We build gas cabinets and instrument panels. We need a bulkhead union that leads a 1/4 inch gas line through a cabinet wall and joins a tube to it on each side.

1. Tube: annealed 316 stainless to ASTM A269, 6.35 ±0.08 mm outside, 0.89 mm wall, 200 HV at most. The fitting must not narrow the tube's bore.
2. Panel: existing round holes of 11.5 mm, in panels 1.5 to 9 mm thick. The union must be held firmly. The hole need not be sealed.
3. Pressure: vacuum to 350 bar at room temperature, with burst at no less than four times that. We accept a lower rating when hot.
4. Service: nitrogen, argon, helium and hydrogen, -30 to 150 °C, indoors. No grease, sealant or loose dirt may reach the gas. Every joint is leak tested with helium.
5. Fitting: done on site with ordinary open spanners in inch sizes. No welding, no torque wrench, and no tube preparation beyond a square cut and deburring.
6. Service life: each end can be undone and remade at least 20 times.
7. Vibration from nearby pumps must not loosen the tube or the union.
8. Room: as delivered, no more than 65 mm long, and within a 20 mm circle seen from the end.
9. Volume: 10,000 a year.
10. Cost: a premium fitting. Price counts, but a leak costs us far more.
11. Maker: a precision bar-turning shop. It has no forming dies for this job, and its heat treatment cannot surface harden 300-series stainless steel.

---

**Holding a plain tube against 350 bar**

The tube arrives plain, so the fitting has to grip it as well as seal it. At 350 bar the gas pushes the tube out with 35 MPa × 31.7 mm² = 1.1 kN. At four times that pressure the force is 4.4 kN.

A rubber ring squeezed by a nut would seal, but it grips almost nothing against 1.1 kN, and helium passes through rubber. A flare would grip, but it needs a flaring tool on site. That leaves metal rings swaged onto the tube.

One ring could do both jobs. To bite a tube of 200 HV it must be much harder than the tube, while also sealing on the body's seat and touching hydrogen. The shop can't harden 316, so the ring would be a hardened martensitic steel in the gas, which hydrogen embrittles, and it would mark the seat at each remake. I split the work. A ductile front ferrule seals on seat and tube. A hard back ferrule behind it, outside the seal, bites.

**Counting turns instead of torque**

The fitter has no torque wrench, so travel sets the joint: finger tight, then 1 1/4 turns. On a 7/16-20 thread that is 1.25 × 1.27 = 1.59 mm. A 7/16-14 thread would give 2.27 mm for the same turns, so each counting error would cost more. The 11.11 mm thread also passes the 11.5 mm hole, so one thread serves both tube nuts and the panel nut.

The ferrules must have room for that travel. The seat is 20° to the axis and the front ferrule's cone 15°, so the nose touches first. The ferrule can go 0.64 mm before its cone fills the seat, and its nose then moves in by 0.64 × tan 20° = 0.23 mm. The gap to the smallest tube is about 0.11 mm, so the nose closes on it. The ferrules start 1.25 mm apart. Together that is 1.89 mm, and 0.30 mm is left after pull-up. If the gap closed, the front ferrule's rear would take the thrust and the back ferrule would stop turning in.

I estimate 15 N m for the pull-up, still to be measured. With a friction factor of 0.15 on silver, the thrust is 15 / (0.15 × 0.0111) = 9 kN.

**The body and the panel**

The body needs a spanner hold close to the panel, because a fitter turning a tube nut puts 15 N m into it. A plain threaded tube with two lock nuts would rely on the clamp's friction for that. A fixed hexagon takes the torque directly and saves a piece.

The hexagon is 5/8 inch bar. Its 15.6 mm face bears on a ring 2 mm wide around the hole. A 9/16 inch bar would leave 1.4 mm at best, and a 3/4 inch bar is 22 mm across corners, outside the 20 mm circle.

The shank is 26.2 mm long. A 9 mm panel, the 5.4 mm lock nut and the 6.9 mm covered by a tightened tube nut take 21.3 mm. The remaining 4.9 mm keeps the two nuts apart. The short end is 10.4 mm, and its tightened nut stops 3.5 mm from the hexagon.

Behind each thread is a 9.3 mm neck where the threading tool runs out, 2.6 mm long on the short end and 3.0 mm on the shank. The short end's neck is the weak section in torsion, because the 6.47 mm tube socket reaches 0.1 mm into it. The shear there is 15,000 × 4.65 / 562 = 124 MPa, equivalent to 215 MPa in tension. Annealed 316L yields at about 170 MPa, so I specify cold-drawn bar with at least 450 MPa. At least 12% nickel keeps it ductile in hydrogen.

Each socket is 7.9 mm deep with a flat floor that stops the tube. The 4.8 mm bore between the sockets is wider than the tube's own 4.57 mm.

**Pieces and how they are turned**

At 10,000 a year everything comes off bar in the lathe. Cold-formed nuts would need dies that this volume doesn't repay.

- **Body.** The shank end is turned first, then the piece is parted off and the short end turned. Neck, thread, seat and socket of one end are cut in one chucking, so the seat runs true to its socket. It is then electropolished, with 0.01 mm a face allowed.
- **Tube nuts.** These are 316L from 9/16 inch hexagon bar, leaving 1.6 mm of wall outside the thread at the flats. Steel on steel would gall without grease, so the inside is silver plated, and the thread is cut 0.09 mm over on pitch diameter, which puts it in the middle of class 2B once plated. After pull-up 4.6 mm of full thread is engaged. Taking half the pitch cylinder as metal, shear is 9,000 / (π × 10.3 × 4.6 / 2) = 121 MPa, against about 260 MPa at yield.
- **Lock nut.** This is 316L from the body's bar size, so one spanner size fits both. The two faces are alike and it goes on either way. It isn't plated yet and could gall as the fitter tightens it, so it must be silver plated like the tube nuts.
- **Front ferrules.** These are 316L, turned nose first and electropolished. The parting blade leaves only the rear face, which touches nothing.
- **Back ferrules.** These are 17-4PH in condition H1150, plasma nitrided below the ageing temperature so that core and sizes stay put. The skin is about 830 HV, four times the tube. The waist, 7.9 mm over a 6.47 mm bore, carries 9,000 / 16.1 = 559 MPa, under the core's yield of about 725 MPa, yet it is thin enough to bend as the nose turns in. They aren't tumbled, which would blunt the biting edge.

There are no bought parts.

**Assembly**

All pieces are degreased, rinsed and dried. The lock nut goes onto the shank first, since a tube nut would block it. At each end follow the front ferrule, nose first, then the back ferrule, nose first, then the tube nut, finger tight. A pin through the bores shows that the passage is free, and the ferrules are checked for presence and direction before bagging.

**Check against the brief**

1. Tube and bore: the tube's fit is met, barely at the limit, as the smallest hole that takes the tube is 6.45 mm and the largest tube 6.43 mm. The body's passage is 4.8 mm, wider than the tube's. The swaged ferrules press the tube in a little, so its bore there is to be tested with a gauge pin. Any such dent misses the brief's demand, and a swaged grip can't rule it out, so the buyer must say before release what size of pin must still pass.
2. Panel: the fit is met. At 9 mm there is 4.9 mm to spare. At 1.5 mm the lock nut holds on 2.1 mm of full thread, because the shank's neck and the nut's countersinks take the rest. That yields at about π × 10.3 × 2.1 / 2 × 260 = 8.8 kN. Tightening to 15 N m at a friction factor of 0.2 gives 6.8 kN, a slim margin without a torque wrench, and silver at 0.15 would raise the pull to 9 kN. The lock nut must therefore be 1 mm thicker, for 3.1 mm of thread and 13 kN, which still leaves 3.9 mm to spare at 9 mm. Clamping on the thinnest panel is to be tested.
3. Pressure: to be tested, because the grip on the tube is unproven. On gas stress the body holds 350 bar. The thinnest pressurised wall is at the sealing circle, 7.1 mm inside a thread root taken as 9.3 mm, where the stress is 2 × 35 × 86.5 / 36.1 = 168 MPa against 450. Burst is to be tested. That wall yields right through at about 1.155 × 450 × ln(9.3 / 7.1) = 140 MPa, exactly the 1,400 bar asked. I therefore rate the union at 1,400 / 4 = 350 bar, which is all the brief asks. A rating of 414 bar would need 1,656 bar at burst, 18% more than this wall is shown to bear. The lower rating at 150 °C is still to be worked out from the bar's yield at that heat.
4. Gases and cleanliness: the gases are met by all-metal seals and wetted pieces of 316L only, without grease or sealant. Freedom from loose dirt isn't shown until rinsed samples are checked for particles. Helium tightness, from vacuum to 350 bar, hot and cold, is to be tested.
5. Fitting: missed, because the ferrules can still be mixed up at the panel. The tools are as asked, 9/16 and 5/8 inch spanners. There is no hard stop, and a quarter turn too many uses up the 0.30 mm left between the ferrules. The shank's tube nut, ferrules and lock nut must come off to pass the panel, so ferrules can be lost or put back the wrong way round. As the tube could then blow out, they must be held in order inside their nut until it is back on the shank, and the union can't be released without that. Still to be worked out is a clean pin through the nut's tube hole that grips the ferrules, yet draws out over the back ferrule's sharp edge without leaving shavings for the gas to carry off.
6. Twenty remakes: to be tested. A new tube takes new ferrules.
7. Vibration: to be tested. The thread's lead angle is only 2.3°, so friction holds the nuts at rest, but shaking can overcome it. The tube nuts and the lock nut need a shaking test, for which the buyer must give the pumps' frequency and stroke. A pull-out test to 5.2 kN, above the 4.4 kN at four times the pressure, covers the grip under steady pull only.
8. Room: met, at 57.7 mm long of the 65 mm allowed and 18.2 mm across corners in the 20 mm circle.
9. Volume: not shown. It takes 80,000 turned pieces a year, so cycle times must be worked out against the shop's machine hours.
10. Cost: not costed.
11. Maker: met. No forming dies are needed, and the hardened piece isn't a 300-series steel.

Two weak spots remain. The back ferrule resists salt and acids less well than 316. It sits indoors and outside the seal, but the buyer must still say whether either can reach it there. The seat's rim is only 0.45 mm wide at the tip, and I haven't worked out how far the ferrule spreads it. That sum must come before release, and the first samples are measured after repeated pull-ups.

Two changes named above aren't in the model yet: it has nothing that holds the ferrules in order inside their nut, and its lock nut is neither plated nor thickened.

design.py (build123d, millimetres) builds the pieces and their assembly, and ends with product, the parts list, where each made piece names the folder of its shop programs. Its other words: bodies: what moves as one, the first standing still; joints: a tree, each at 0 in the pose drawn; stops: copies that meet at the end of a range; order: each copy with the way it comes from, and how far; show: about six seconds of the product at work; stands: false if it is held, hung or bolted down; mounted: what a wall, door or bench holds; yearly: how many are made in a year; spec: the ratings, loads, sizes and flows of such a product; tolerances: datums, sizes and fits that matter, by piece.

FILE: design.py
from math import cos, radians, tan

from build123d import *


# Tube and thread
TUBE_BORE = 6.47  # takes annealed 1/4 inch tube to ASTM A269, in instrument grade: 6.35 +-0.08
THREAD_D = 11.11  # 7/16-20 UNF to ASME B1.1, right hand
PITCH = 1.27
ALLOWANCE = 0.08  # off the body's pitch diameter, to the middle of class 2A
PLATING_ROOM = 0.09  # on the tube nut's pitch diameter, to the middle of class 2B once plated
POLISH = 0.01  # what electropolishing takes off each face of body and front ferrule
CORE_D = 9.8  # minor diameter of the nuts, class 2B
ROOT_D = 9.3  # necks and pilots, just under the thread's root
COUNTERSINK_D = 11.6
CORNER_R = 0.5  # corners of the drawn hexagon bar

# Body
HEX_AF = 15.88  # 5/8 inch spanner, the lock nut's too
HEX_FACE_D = 15.6
HEX_BEVEL = 15
HEX_T = 6.3
SHANK_L = 26.2  # for an 11.5 hole in a panel up to 10.2 thick
RELIEF_L = 3.0  # the shank's neck, which lets the lock nut run up to the thinnest panel
STUB_L = 10.4  # the short end
NECK_L = 2.6
ROOT_R = 0.4
PILOT_L = 0.5
BORE_D = 4.8
SOCKET_DEPTH = 7.9  # its floor stops the tube
SEAT_D = 8.4
SEAT_ANGLE = 20

# Lock nut
LOCK_T = 5.4

# Tube nut
NUT_AF = 14.29  # 9/16 inch spanner
NUT_FACE_D = 13.3
NUT_L = 12.7
NUT_BEVEL = 30
COLLAR_D = 13.7
COLLAR_L = 3.0
COLLAR_R = 0.5
MOUTH_CHAMFER = 0.3
NUT_WALL = 2.4  # length of the tube hole
NUT_THREAD_L = 7.3
DRIVE_ANGLE = 15  # the nut's shoulder and the back ferrule's rear

# Ferrules
FERRULE_D = 9.3
NOSE_D = 7.1
FRONT_L = 4.4
FRONT_ANGLE = 15  # shallower than the seat, so that the nose seals first
CAM_D = 8.2  # rear mouth of the front ferrule
CAM_ANGLE = 45
BACK_L = 2.8
BACK_ANGLE = 40
WAIST_D = 7.9  # yields as the nose turns in
WAIST_R = 0.2
FLANGE_AT = 1.8  # leaves a gap between the ferrules after pull-up
FLANGE_D = 9.65  # centres the back ferrule in the nut's chamber
DRIVE_D = 9.3  # a chamfer outside the drive face clears the chamber's corner
HEEL_D = 7.3  # flat end inside the drive face, clear of the nut's shoulder
LEAD_D = 6.9  # leads the tube into the back ferrule
LEAD_ANGLE = 30

# As shipped: lock nut midway, tube nuts finger tight
LOCK_AT = 9.3  # from the hexagon's panel face
STUB_NUT_TURN = 30
SHANK_NUT_TURN = -7


def rise(d0, d1, angle):
    """Height of a cone between two diameters, at an angle to the face."""
    return abs(d1 - d0) / 2 * tan(radians(angle))


def taper(d0, d1, angle):
    """Length of a cone between two diameters, at an angle to the axis."""
    return rise(d0, d1, 90 - angle)


STUB_TIP = -HEX_T - STUB_L
HEX_D = HEX_AF / cos(radians(30))
NUT_D = NUT_AF / cos(radians(30))
HEX_CHAMFER = rise(HEX_FACE_D, HEX_D, HEX_BEVEL)
NUT_CHAMFER = rise(NUT_FACE_D, NUT_D, NUT_BEVEL)
COLLAR_CHAMFER = rise(COLLAR_D, NUT_D, NUT_BEVEL)
THREAD_CHAMFER = rise(ROOT_D, THREAD_D, 45)
COUNTERSINK_L = rise(CORE_D, COUNTERSINK_D, 45)
SEAT_L = taper(TUBE_BORE, SEAT_D, SEAT_ANGLE)
SHOULDER_AT = NUT_L - NUT_WALL
CHAMBER_L = SHOULDER_AT - rise(TUBE_BORE, CORE_D, DRIVE_ANGLE)
FRONT_CONE_L = taper(NOSE_D, FERRULE_D, FRONT_ANGLE)
CAM_L = taper(TUBE_BORE, CAM_D, CAM_ANGLE)
BACK_NOSE_L = taper(NOSE_D, WAIST_D, BACK_ANGLE)
DRIVE_AT = BACK_L - rise(HEEL_D, DRIVE_D, DRIVE_ANGLE)
FLANGE_END = DRIVE_AT - rise(DRIVE_D, FLANGE_D, 45)
LEAD_L = taper(TUBE_BORE, LEAD_D, LEAD_ANGLE)

# Finger tight, from the body's tip outward: seat, ferrules and shoulder touch in a row.
# Thread, neck and the gap between the ferrules leave room for the 1 1/4 turns more that swage the ferrules onto a tube.
FRONT_AT = -taper(NOSE_D, SEAT_D, SEAT_ANGLE)
BACK_AT = FRONT_AT + FRONT_L - taper(NOSE_D, CAM_D, CAM_ANGLE)
NUT_AT = BACK_AT + DRIVE_AT + rise(TUBE_BORE, DRIVE_D, DRIVE_ANGLE) - SHOULDER_AT
AXIS_Z = NUT_D / 2


def half_section(*corners):
    """Sketch points of a turned piece, from (diameter, height) corners."""
    return [(d / 2, z) for d, z in corners]


def corners_at(sketch, *corners):
    """The sketch's vertices at these (diameter, height) corners."""
    return [sketch.vertices().sort_by_distance((d / 2, z, 0))[0] for d, z in corners]


def make_body():
    """Origin on the hexagon's panel face, shank along +z."""
    with BuildPart() as body:
        with BuildSketch(Plane.XZ) as outside:
            Polygon(*half_section(
                (0, STUB_TIP), (ROOT_D, STUB_TIP), (ROOT_D, STUB_TIP + PILOT_L),
                (THREAD_D, STUB_TIP + PILOT_L + THREAD_CHAMFER),
                (THREAD_D, -HEX_T - NECK_L - THREAD_CHAMFER),
                (ROOT_D, -HEX_T - NECK_L), (ROOT_D, -HEX_T),
                (HEX_FACE_D, -HEX_T), (HEX_D, -HEX_T + HEX_CHAMFER),
                (HEX_D, -HEX_CHAMFER), (HEX_FACE_D, 0),
                (ROOT_D, 0), (ROOT_D, RELIEF_L), (THREAD_D, RELIEF_L + THREAD_CHAMFER),
                (THREAD_D, SHANK_L - PILOT_L - THREAD_CHAMFER),
                (ROOT_D, SHANK_L - PILOT_L), (ROOT_D, SHANK_L), (0, SHANK_L)), align=None)
            fillet(corners_at(outside, (ROOT_D, -HEX_T), (ROOT_D, 0)), ROOT_R)
        revolve(axis=Axis.Z)
        # Spanner flats
        with BuildSketch() as hexagon:
            RegularPolygon(HEX_AF / 2, 6, major_radius=False)
            fillet(hexagon.vertices(), CORNER_R)
        extrude(amount=SHANK_L, both=True, mode=Mode.INTERSECT)
        # Through bore, with a tube socket and a seat at each end
        Hole(BORE_D / 2)
        with Locations(Pos(0, 0, SHANK_L), Location((0, 0, STUB_TIP), (180, 0, 0))):
            CounterSinkHole(TUBE_BORE / 2, SEAT_D / 2, SOCKET_DEPTH, 2 * SEAT_ANGLE)
    return body.part


def make_lock_nut():
    """Both faces are alike; it stands on z = 0."""
    with BuildPart() as nut:
        with BuildSketch(Plane.XZ):
            Polygon(*half_section(
                (0, 0), (HEX_FACE_D, 0), (HEX_D, HEX_CHAMFER),
                (HEX_D, LOCK_T - HEX_CHAMFER), (HEX_FACE_D, LOCK_T), (0, LOCK_T)), align=None)
        revolve(axis=Axis.Z)
        # Spanner flats
        with BuildSketch() as hexagon:
            RegularPolygon(HEX_AF / 2, 6, major_radius=False)
            fillet(hexagon.vertices(), CORNER_R)
        extrude(amount=LOCK_T, mode=Mode.INTERSECT)
        # Thread, countersunk from both sides
        with Locations(Pos(0, 0, LOCK_T), Rot(180, 0, 0)):
            CounterSinkHole(THREAD_D / 2, COUNTERSINK_D / 2, LOCK_T, 90)
    return nut.part


def make_tube_nut():
    """Origin at the threaded mouth, collar toward +z. The inside is silver plated against galling."""
    collar_at = NUT_L - COLLAR_L
    with BuildPart() as nut:
        with BuildSketch(Plane.XZ) as section:
            Polygon(*half_section(
                (CORE_D, 0), (NUT_FACE_D, 0), (NUT_D, NUT_CHAMFER),
                (NUT_D, collar_at - COLLAR_CHAMFER), (COLLAR_D, collar_at), (COLLAR_D, NUT_L),
                (TUBE_BORE + 2 * MOUTH_CHAMFER, NUT_L), (TUBE_BORE, NUT_L - MOUTH_CHAMFER),
                (TUBE_BORE, SHOULDER_AT), (CORE_D, CHAMBER_L)), align=None)
            fillet(corners_at(section, (COLLAR_D, NUT_L)), COLLAR_R)
            fillet(corners_at(section, (COLLAR_D, collar_at)), ROOT_R)
        revolve(axis=Axis.Z)
        # Spanner flats
        with BuildSketch() as hexagon:
            RegularPolygon(NUT_AF / 2, 6, major_radius=False)
            fillet(hexagon.vertices(), CORNER_R)
        extrude(amount=NUT_L, mode=Mode.INTERSECT)
        # Thread
        with Locations(Rot(180, 0, 0)):
            CounterSinkHole(THREAD_D / 2, COUNTERSINK_D / 2, NUT_THREAD_L, 90)
    return nut.part


def make_front_ferrule():
    """Wedge ring that seals on seat and tube. Origin at its nose."""
    with BuildPart() as ferrule:
        with BuildSketch(Plane.XZ):
            Polygon(*half_section(
                (TUBE_BORE, 0), (NOSE_D, 0), (FERRULE_D, FRONT_CONE_L), (FERRULE_D, FRONT_L),
                (CAM_D, FRONT_L), (TUBE_BORE, FRONT_L - CAM_L)), align=None)
        revolve(axis=Axis.Z)
    return ferrule.part


def make_back_ferrule():
    """Flanged ring that drives the front ferrule and bites the tube. Origin at its nose."""
    # The biting edge, where nose and bore meet, stays sharp, R0.02 at most
    with BuildPart() as ferrule:
        with BuildSketch(Plane.XZ) as section:
            Polygon(*half_section(
                (TUBE_BORE, 0), (NOSE_D, 0), (WAIST_D, BACK_NOSE_L), (WAIST_D, FLANGE_AT),
                (FLANGE_D, FLANGE_AT), (FLANGE_D, FLANGE_END), (DRIVE_D, DRIVE_AT), (HEEL_D, BACK_L),
                (LEAD_D, BACK_L), (TUBE_BORE, BACK_L - LEAD_L)), align=None)
            fillet(corners_at(section, (WAIST_D, FLANGE_AT)), WAIST_R)
        revolve(axis=Axis.Z)
    return ferrule.part


if __name__ == "__main__":
    body, lock_nut, tube_nut = make_body(), make_lock_nut(), make_tube_nut()
    front_ferrule, back_ferrule = make_front_ferrule(), make_back_ferrule()
    panel_face = Location(Plane((0, 0, AXIS_Z), x_dir=(0, 1, 0), z_dir=(1, 0, 0)))
    stub_tip = panel_face * Location((0, 0, STUB_TIP), (180, 0, 0))
    shank_tip = panel_face * Location((0, 0, SHANK_L))
    assembly = Compound(children=[
        panel_face * body,  # Body-1
        panel_face * Location((0, 0, LOCK_AT)) * lock_nut,  # Lock nut-1
        stub_tip * Location((0, 0, FRONT_AT)) * front_ferrule,  # Front ferrule-1
        stub_tip * Location((0, 0, BACK_AT)) * back_ferrule,  # Back ferrule-1
        stub_tip * Location((0, 0, NUT_AT), STUB_NUT_TURN) * tube_nut,  # Tube nut-1
        shank_tip * Location((0, 0, FRONT_AT)) * front_ferrule,  # Front ferrule-2
        shank_tip * Location((0, 0, BACK_AT)) * back_ferrule,  # Back ferrule-2
        shank_tip * Location((0, 0, NUT_AT), SHANK_NUT_TURN) * tube_nut,  # Tube nut-2
    ])


def thread(male, z0, z1):
    return {"male": male, "d": THREAD_D, "pitch": PITCH, "from": [0, 0, z0], "to": [0, 0, z1]}


def turned(travel):
    """Degrees that a nut turns for this travel."""
    return round(360 * travel / PITCH)


def screw(name, way, low, high, **more):
    return {"name": name, "type": "screw", "on": "body", "moves": name, "at": [0, 0, AXIS_Z],
            "axis": [way, 0, 0], "pitch": PITCH, "range": [turned(low), turned(high)], "comes_out": True, **more}


def ring(name, way, after):
    return {"name": name, "type": "slide", "on": "body", "moves": name, "at": [0, 0, AXIS_Z],
            "axis": [way, 0, 0], "range": [0, FERRULE_OFF], "comes_out": True, "after": after}


def diameter(d, z, under, over, **more):
    return {"at": [0, 0, z], "d": d, "size": [under, over], **more}


def seal_cone(d, z):
    """Gauge circle of a sealing cone, true to the tube's bore at that end; the angle is +- in degrees."""
    return {"at": [d / 2, 0, z], "size": [-0.02, 0.02], "position": 0.02, "ra": 0.4, "roundness": 0.005, "angle": 0.5}


STEEL = "stainless steel 316L"
# An annealed neck would yield at a pull-up of 15 N m; the nickel keeps the wetted pieces ductile in hydrogen.
STEEL_BAR = "ASTM A479, cold drawn, yield 450 to 650 MPa, nickel 12 percent min"
BACK_STEEL = "stainless steel 17-4PH"  # lies outside the seal
BACK_BAR = "ASTM A564, condition H1150, 28 to 33 HRC"
RATED_BAR = 350  # at room temperature, pulled up on a tube that bears it; less when hot
CELSIUS = [-40, 200]
PANEL_T = 3
LOCK_OFF = SHANK_L - LOCK_AT  # travel that takes the lock nut off the shank
NUT_OFF = LOCK_T - NUT_AT + 1  # travel that takes a tube nut off and out of the lock nut's way
FERRULE_OFF = 4  # travel that takes the ferrules out of the seat
STUB_PORT = STUB_TIP - NUT_AT - NUT_L
SHANK_PORT = SHANK_L + NUT_AT + NUT_L
FERRULES = {"stub front ferrule": ["Front ferrule-1"], "stub back ferrule": ["Back ferrule-1"],
            "shank front ferrule": ["Front ferrule-2"], "shank back ferrule": ["Back ferrule-2"]}

product = {
    "name": "Bulkhead union, 1/4 inch double-ferrule tube fitting",
    "yearly": 10000,
    "pieces": {
        "Body": {"folder": "body", "material": STEEL, "finish": "stainless steel",
                 "threads": [thread(True, SHANK_L - PILOT_L, RELIEF_L),
                             thread(True, STUB_TIP + PILOT_L, -HEX_T - NECK_L)]},
        "Lock nut": {"folder": "lock_nut", "material": STEEL, "finish": "stainless steel",
                     "threads": [thread(False, 0, LOCK_T)]},
        "Tube nut": {"folder": "tube_nut", "material": STEEL, "finish": "stainless steel",
                     "inside": "#e6e1c8 matt silver", "threads": [thread(False, 0, NUT_THREAD_L)]},
        "Front ferrule": {"folder": "front_ferrule", "material": STEEL, "finish": "stainless steel"},
        "Back ferrule": {"folder": "back_ferrule", "material": BACK_STEEL, "finish": "stainless steel"},
    },
    "bodies": {"body": ["Body-1"], "lock nut": ["Lock nut-1"],
               "stub nut": ["Tube nut-1"], "shank nut": ["Tube nut-2"], **FERRULES},
    "joints": [
        screw("stub nut", -1, 0, NUT_OFF),
        screw("shank nut", 1, 0, NUT_OFF),
        # The ferrules are loose rings that come out once their nut is off.
        *[joint for end, way in (("stub", -1), ("shank", 1)) for joint in (
            ring(f"{end} back ferrule", way, {f"{end} nut": turned(NUT_OFF)}),
            ring(f"{end} front ferrule", way, {f"{end} nut": turned(NUT_OFF), f"{end} back ferrule": FERRULE_OFF}))],
        # Inward the lock nut stops on the panel, or without one on the hexagon.
        screw("lock nut", 1, -LOCK_AT, LOCK_OFF, after={"shank nut": turned(NUT_OFF)}),
    ],
    # Finger tight is where the ferrules begin to resist; a spanner meets no hard stop
    "stops": [{"joint": "stub nut", "at": 0, "between": ["Tube nut-1", "Back ferrule-1"]},
              {"joint": "shank nut", "at": 0, "between": ["Tube nut-2", "Back ferrule-2"]},
              {"joint": "lock nut", "at": turned(-LOCK_AT), "between": ["Lock nut-1", "Body-1"]}],
    "order": [
        {"put": ["Body-1"]},
        # The three nuts are screwed on along these straight moves
        {"put": ["Lock nut-1"], "from": [1, 0, 0], "travel": SHANK_L},
        *[{"put": [f"{piece}-{end}"], "from": [way, 0, 0], "travel": NUT_L}
          for end, way in ((2, 1), (1, -1)) for piece in ("Front ferrule", "Back ferrule", "Tube nut")],
    ],
    "show": [
        {"move": {"stub nut": turned(NUT_OFF), "shank nut": turned(NUT_OFF)}, "seconds": 2},
        {"move": {"lock nut": turned(PANEL_T - LOCK_AT), **dict.fromkeys(FERRULES, FERRULE_OFF)}, "seconds": 1.5},
        {"move": dict.fromkeys(FERRULES, 0), "seconds": 0.5},
        {"move": {"stub nut": 0, "shank nut": 0}, "seconds": 2},
    ],
    "stands": False,
    "mounted": ["Body-1"],  # the user's panel is clamped between its hexagon and the lock nut
    "tolerances": {
        "Body": {"general": "ISO 2768-fH",
                 "datums": [[(THREAD_D + HEX_FACE_D) / 4, 0, 0], [TUBE_BORE / 2, 0, SHANK_L - SOCKET_DEPTH / 2]],
                 "features": [seal_cone(NOSE_D, SHANK_L + FRONT_AT), seal_cone(NOSE_D, STUB_TIP - FRONT_AT),
                              diameter(TUBE_BORE, SHANK_L - SOCKET_DEPTH / 2, -0.02, 0.05),
                              diameter(TUBE_BORE, STUB_TIP + SOCKET_DEPTH / 2, -0.02, 0.05)]},
        "Tube nut": {"general": "ISO 2768-fH",
                     "datums": [[CORE_D / 2, 0, NUT_L], [TUBE_BORE / 2, 0, NUT_L - NUT_WALL / 2]],
                     "features": [diameter(TUBE_BORE, NUT_L - NUT_WALL / 2, -0.02, 0.05),
                                  diameter(CORE_D, CHAMBER_L - 1, -0.05, 0.05)]},
        "Front ferrule": {"general": "ISO 2768-fH",
                          "datums": [[(TUBE_BORE + NOSE_D) / 4, 0, 0], [TUBE_BORE / 2, 0, FRONT_L / 2]],
                          "features": [seal_cone(NOSE_D + 0.2, taper(0, 0.2, FRONT_ANGLE)),
                                       diameter(TUBE_BORE, FRONT_L / 2, -0.02, 0.02, ra=0.4)]},
        "Back ferrule": {"general": "ISO 2768-fH",
                         "features": [diameter(TUBE_BORE, BACK_L / 2, -0.02, 0.02, ra=0.8),
                                      diameter(FLANGE_D, (FLANGE_AT + FLANGE_END) / 2, -0.03, 0.03)]},
    },
    "spec": {
        "size": [SHANK_PORT - STUB_PORT, HEX_D, NUT_D], "grams": 53,
        "bar": RATED_BAR, "range_c": CELSIUS, "celsius": CELSIUS, "meets": ["N2", "Ar", "He", "H2"],
        "wetted": ["Body-1", "Front ferrule-1", "Front ferrule-2"],
        "mates": [["Tube nut-1", "compression port 1/4", [STUB_PORT, 0, AXIS_Z], [-1, 0, 0]],
                  ["Tube nut-2", "compression port 1/4", [SHANK_PORT, 0, AXIS_Z], [1, 0, 0]],
                  ["Body-1", "bulkhead shank 7/16-20", [0, 0, AXIS_Z], [1, 0, 0]]],
        "loads": [{"in": "Body-1", "bar": RATED_BAR}],
        # The gas comes and goes in the user's tubes, on which the front ferrules seal metal to metal
        "flows": [{"of": "nitrogen", "bar": RATED_BAR, "bore": BORE_D,
                   "in": [STUB_PORT + 1, 0, AXIS_Z], "out": [SHANK_PORT - 1, 0, AXIS_Z]}],
    },
}
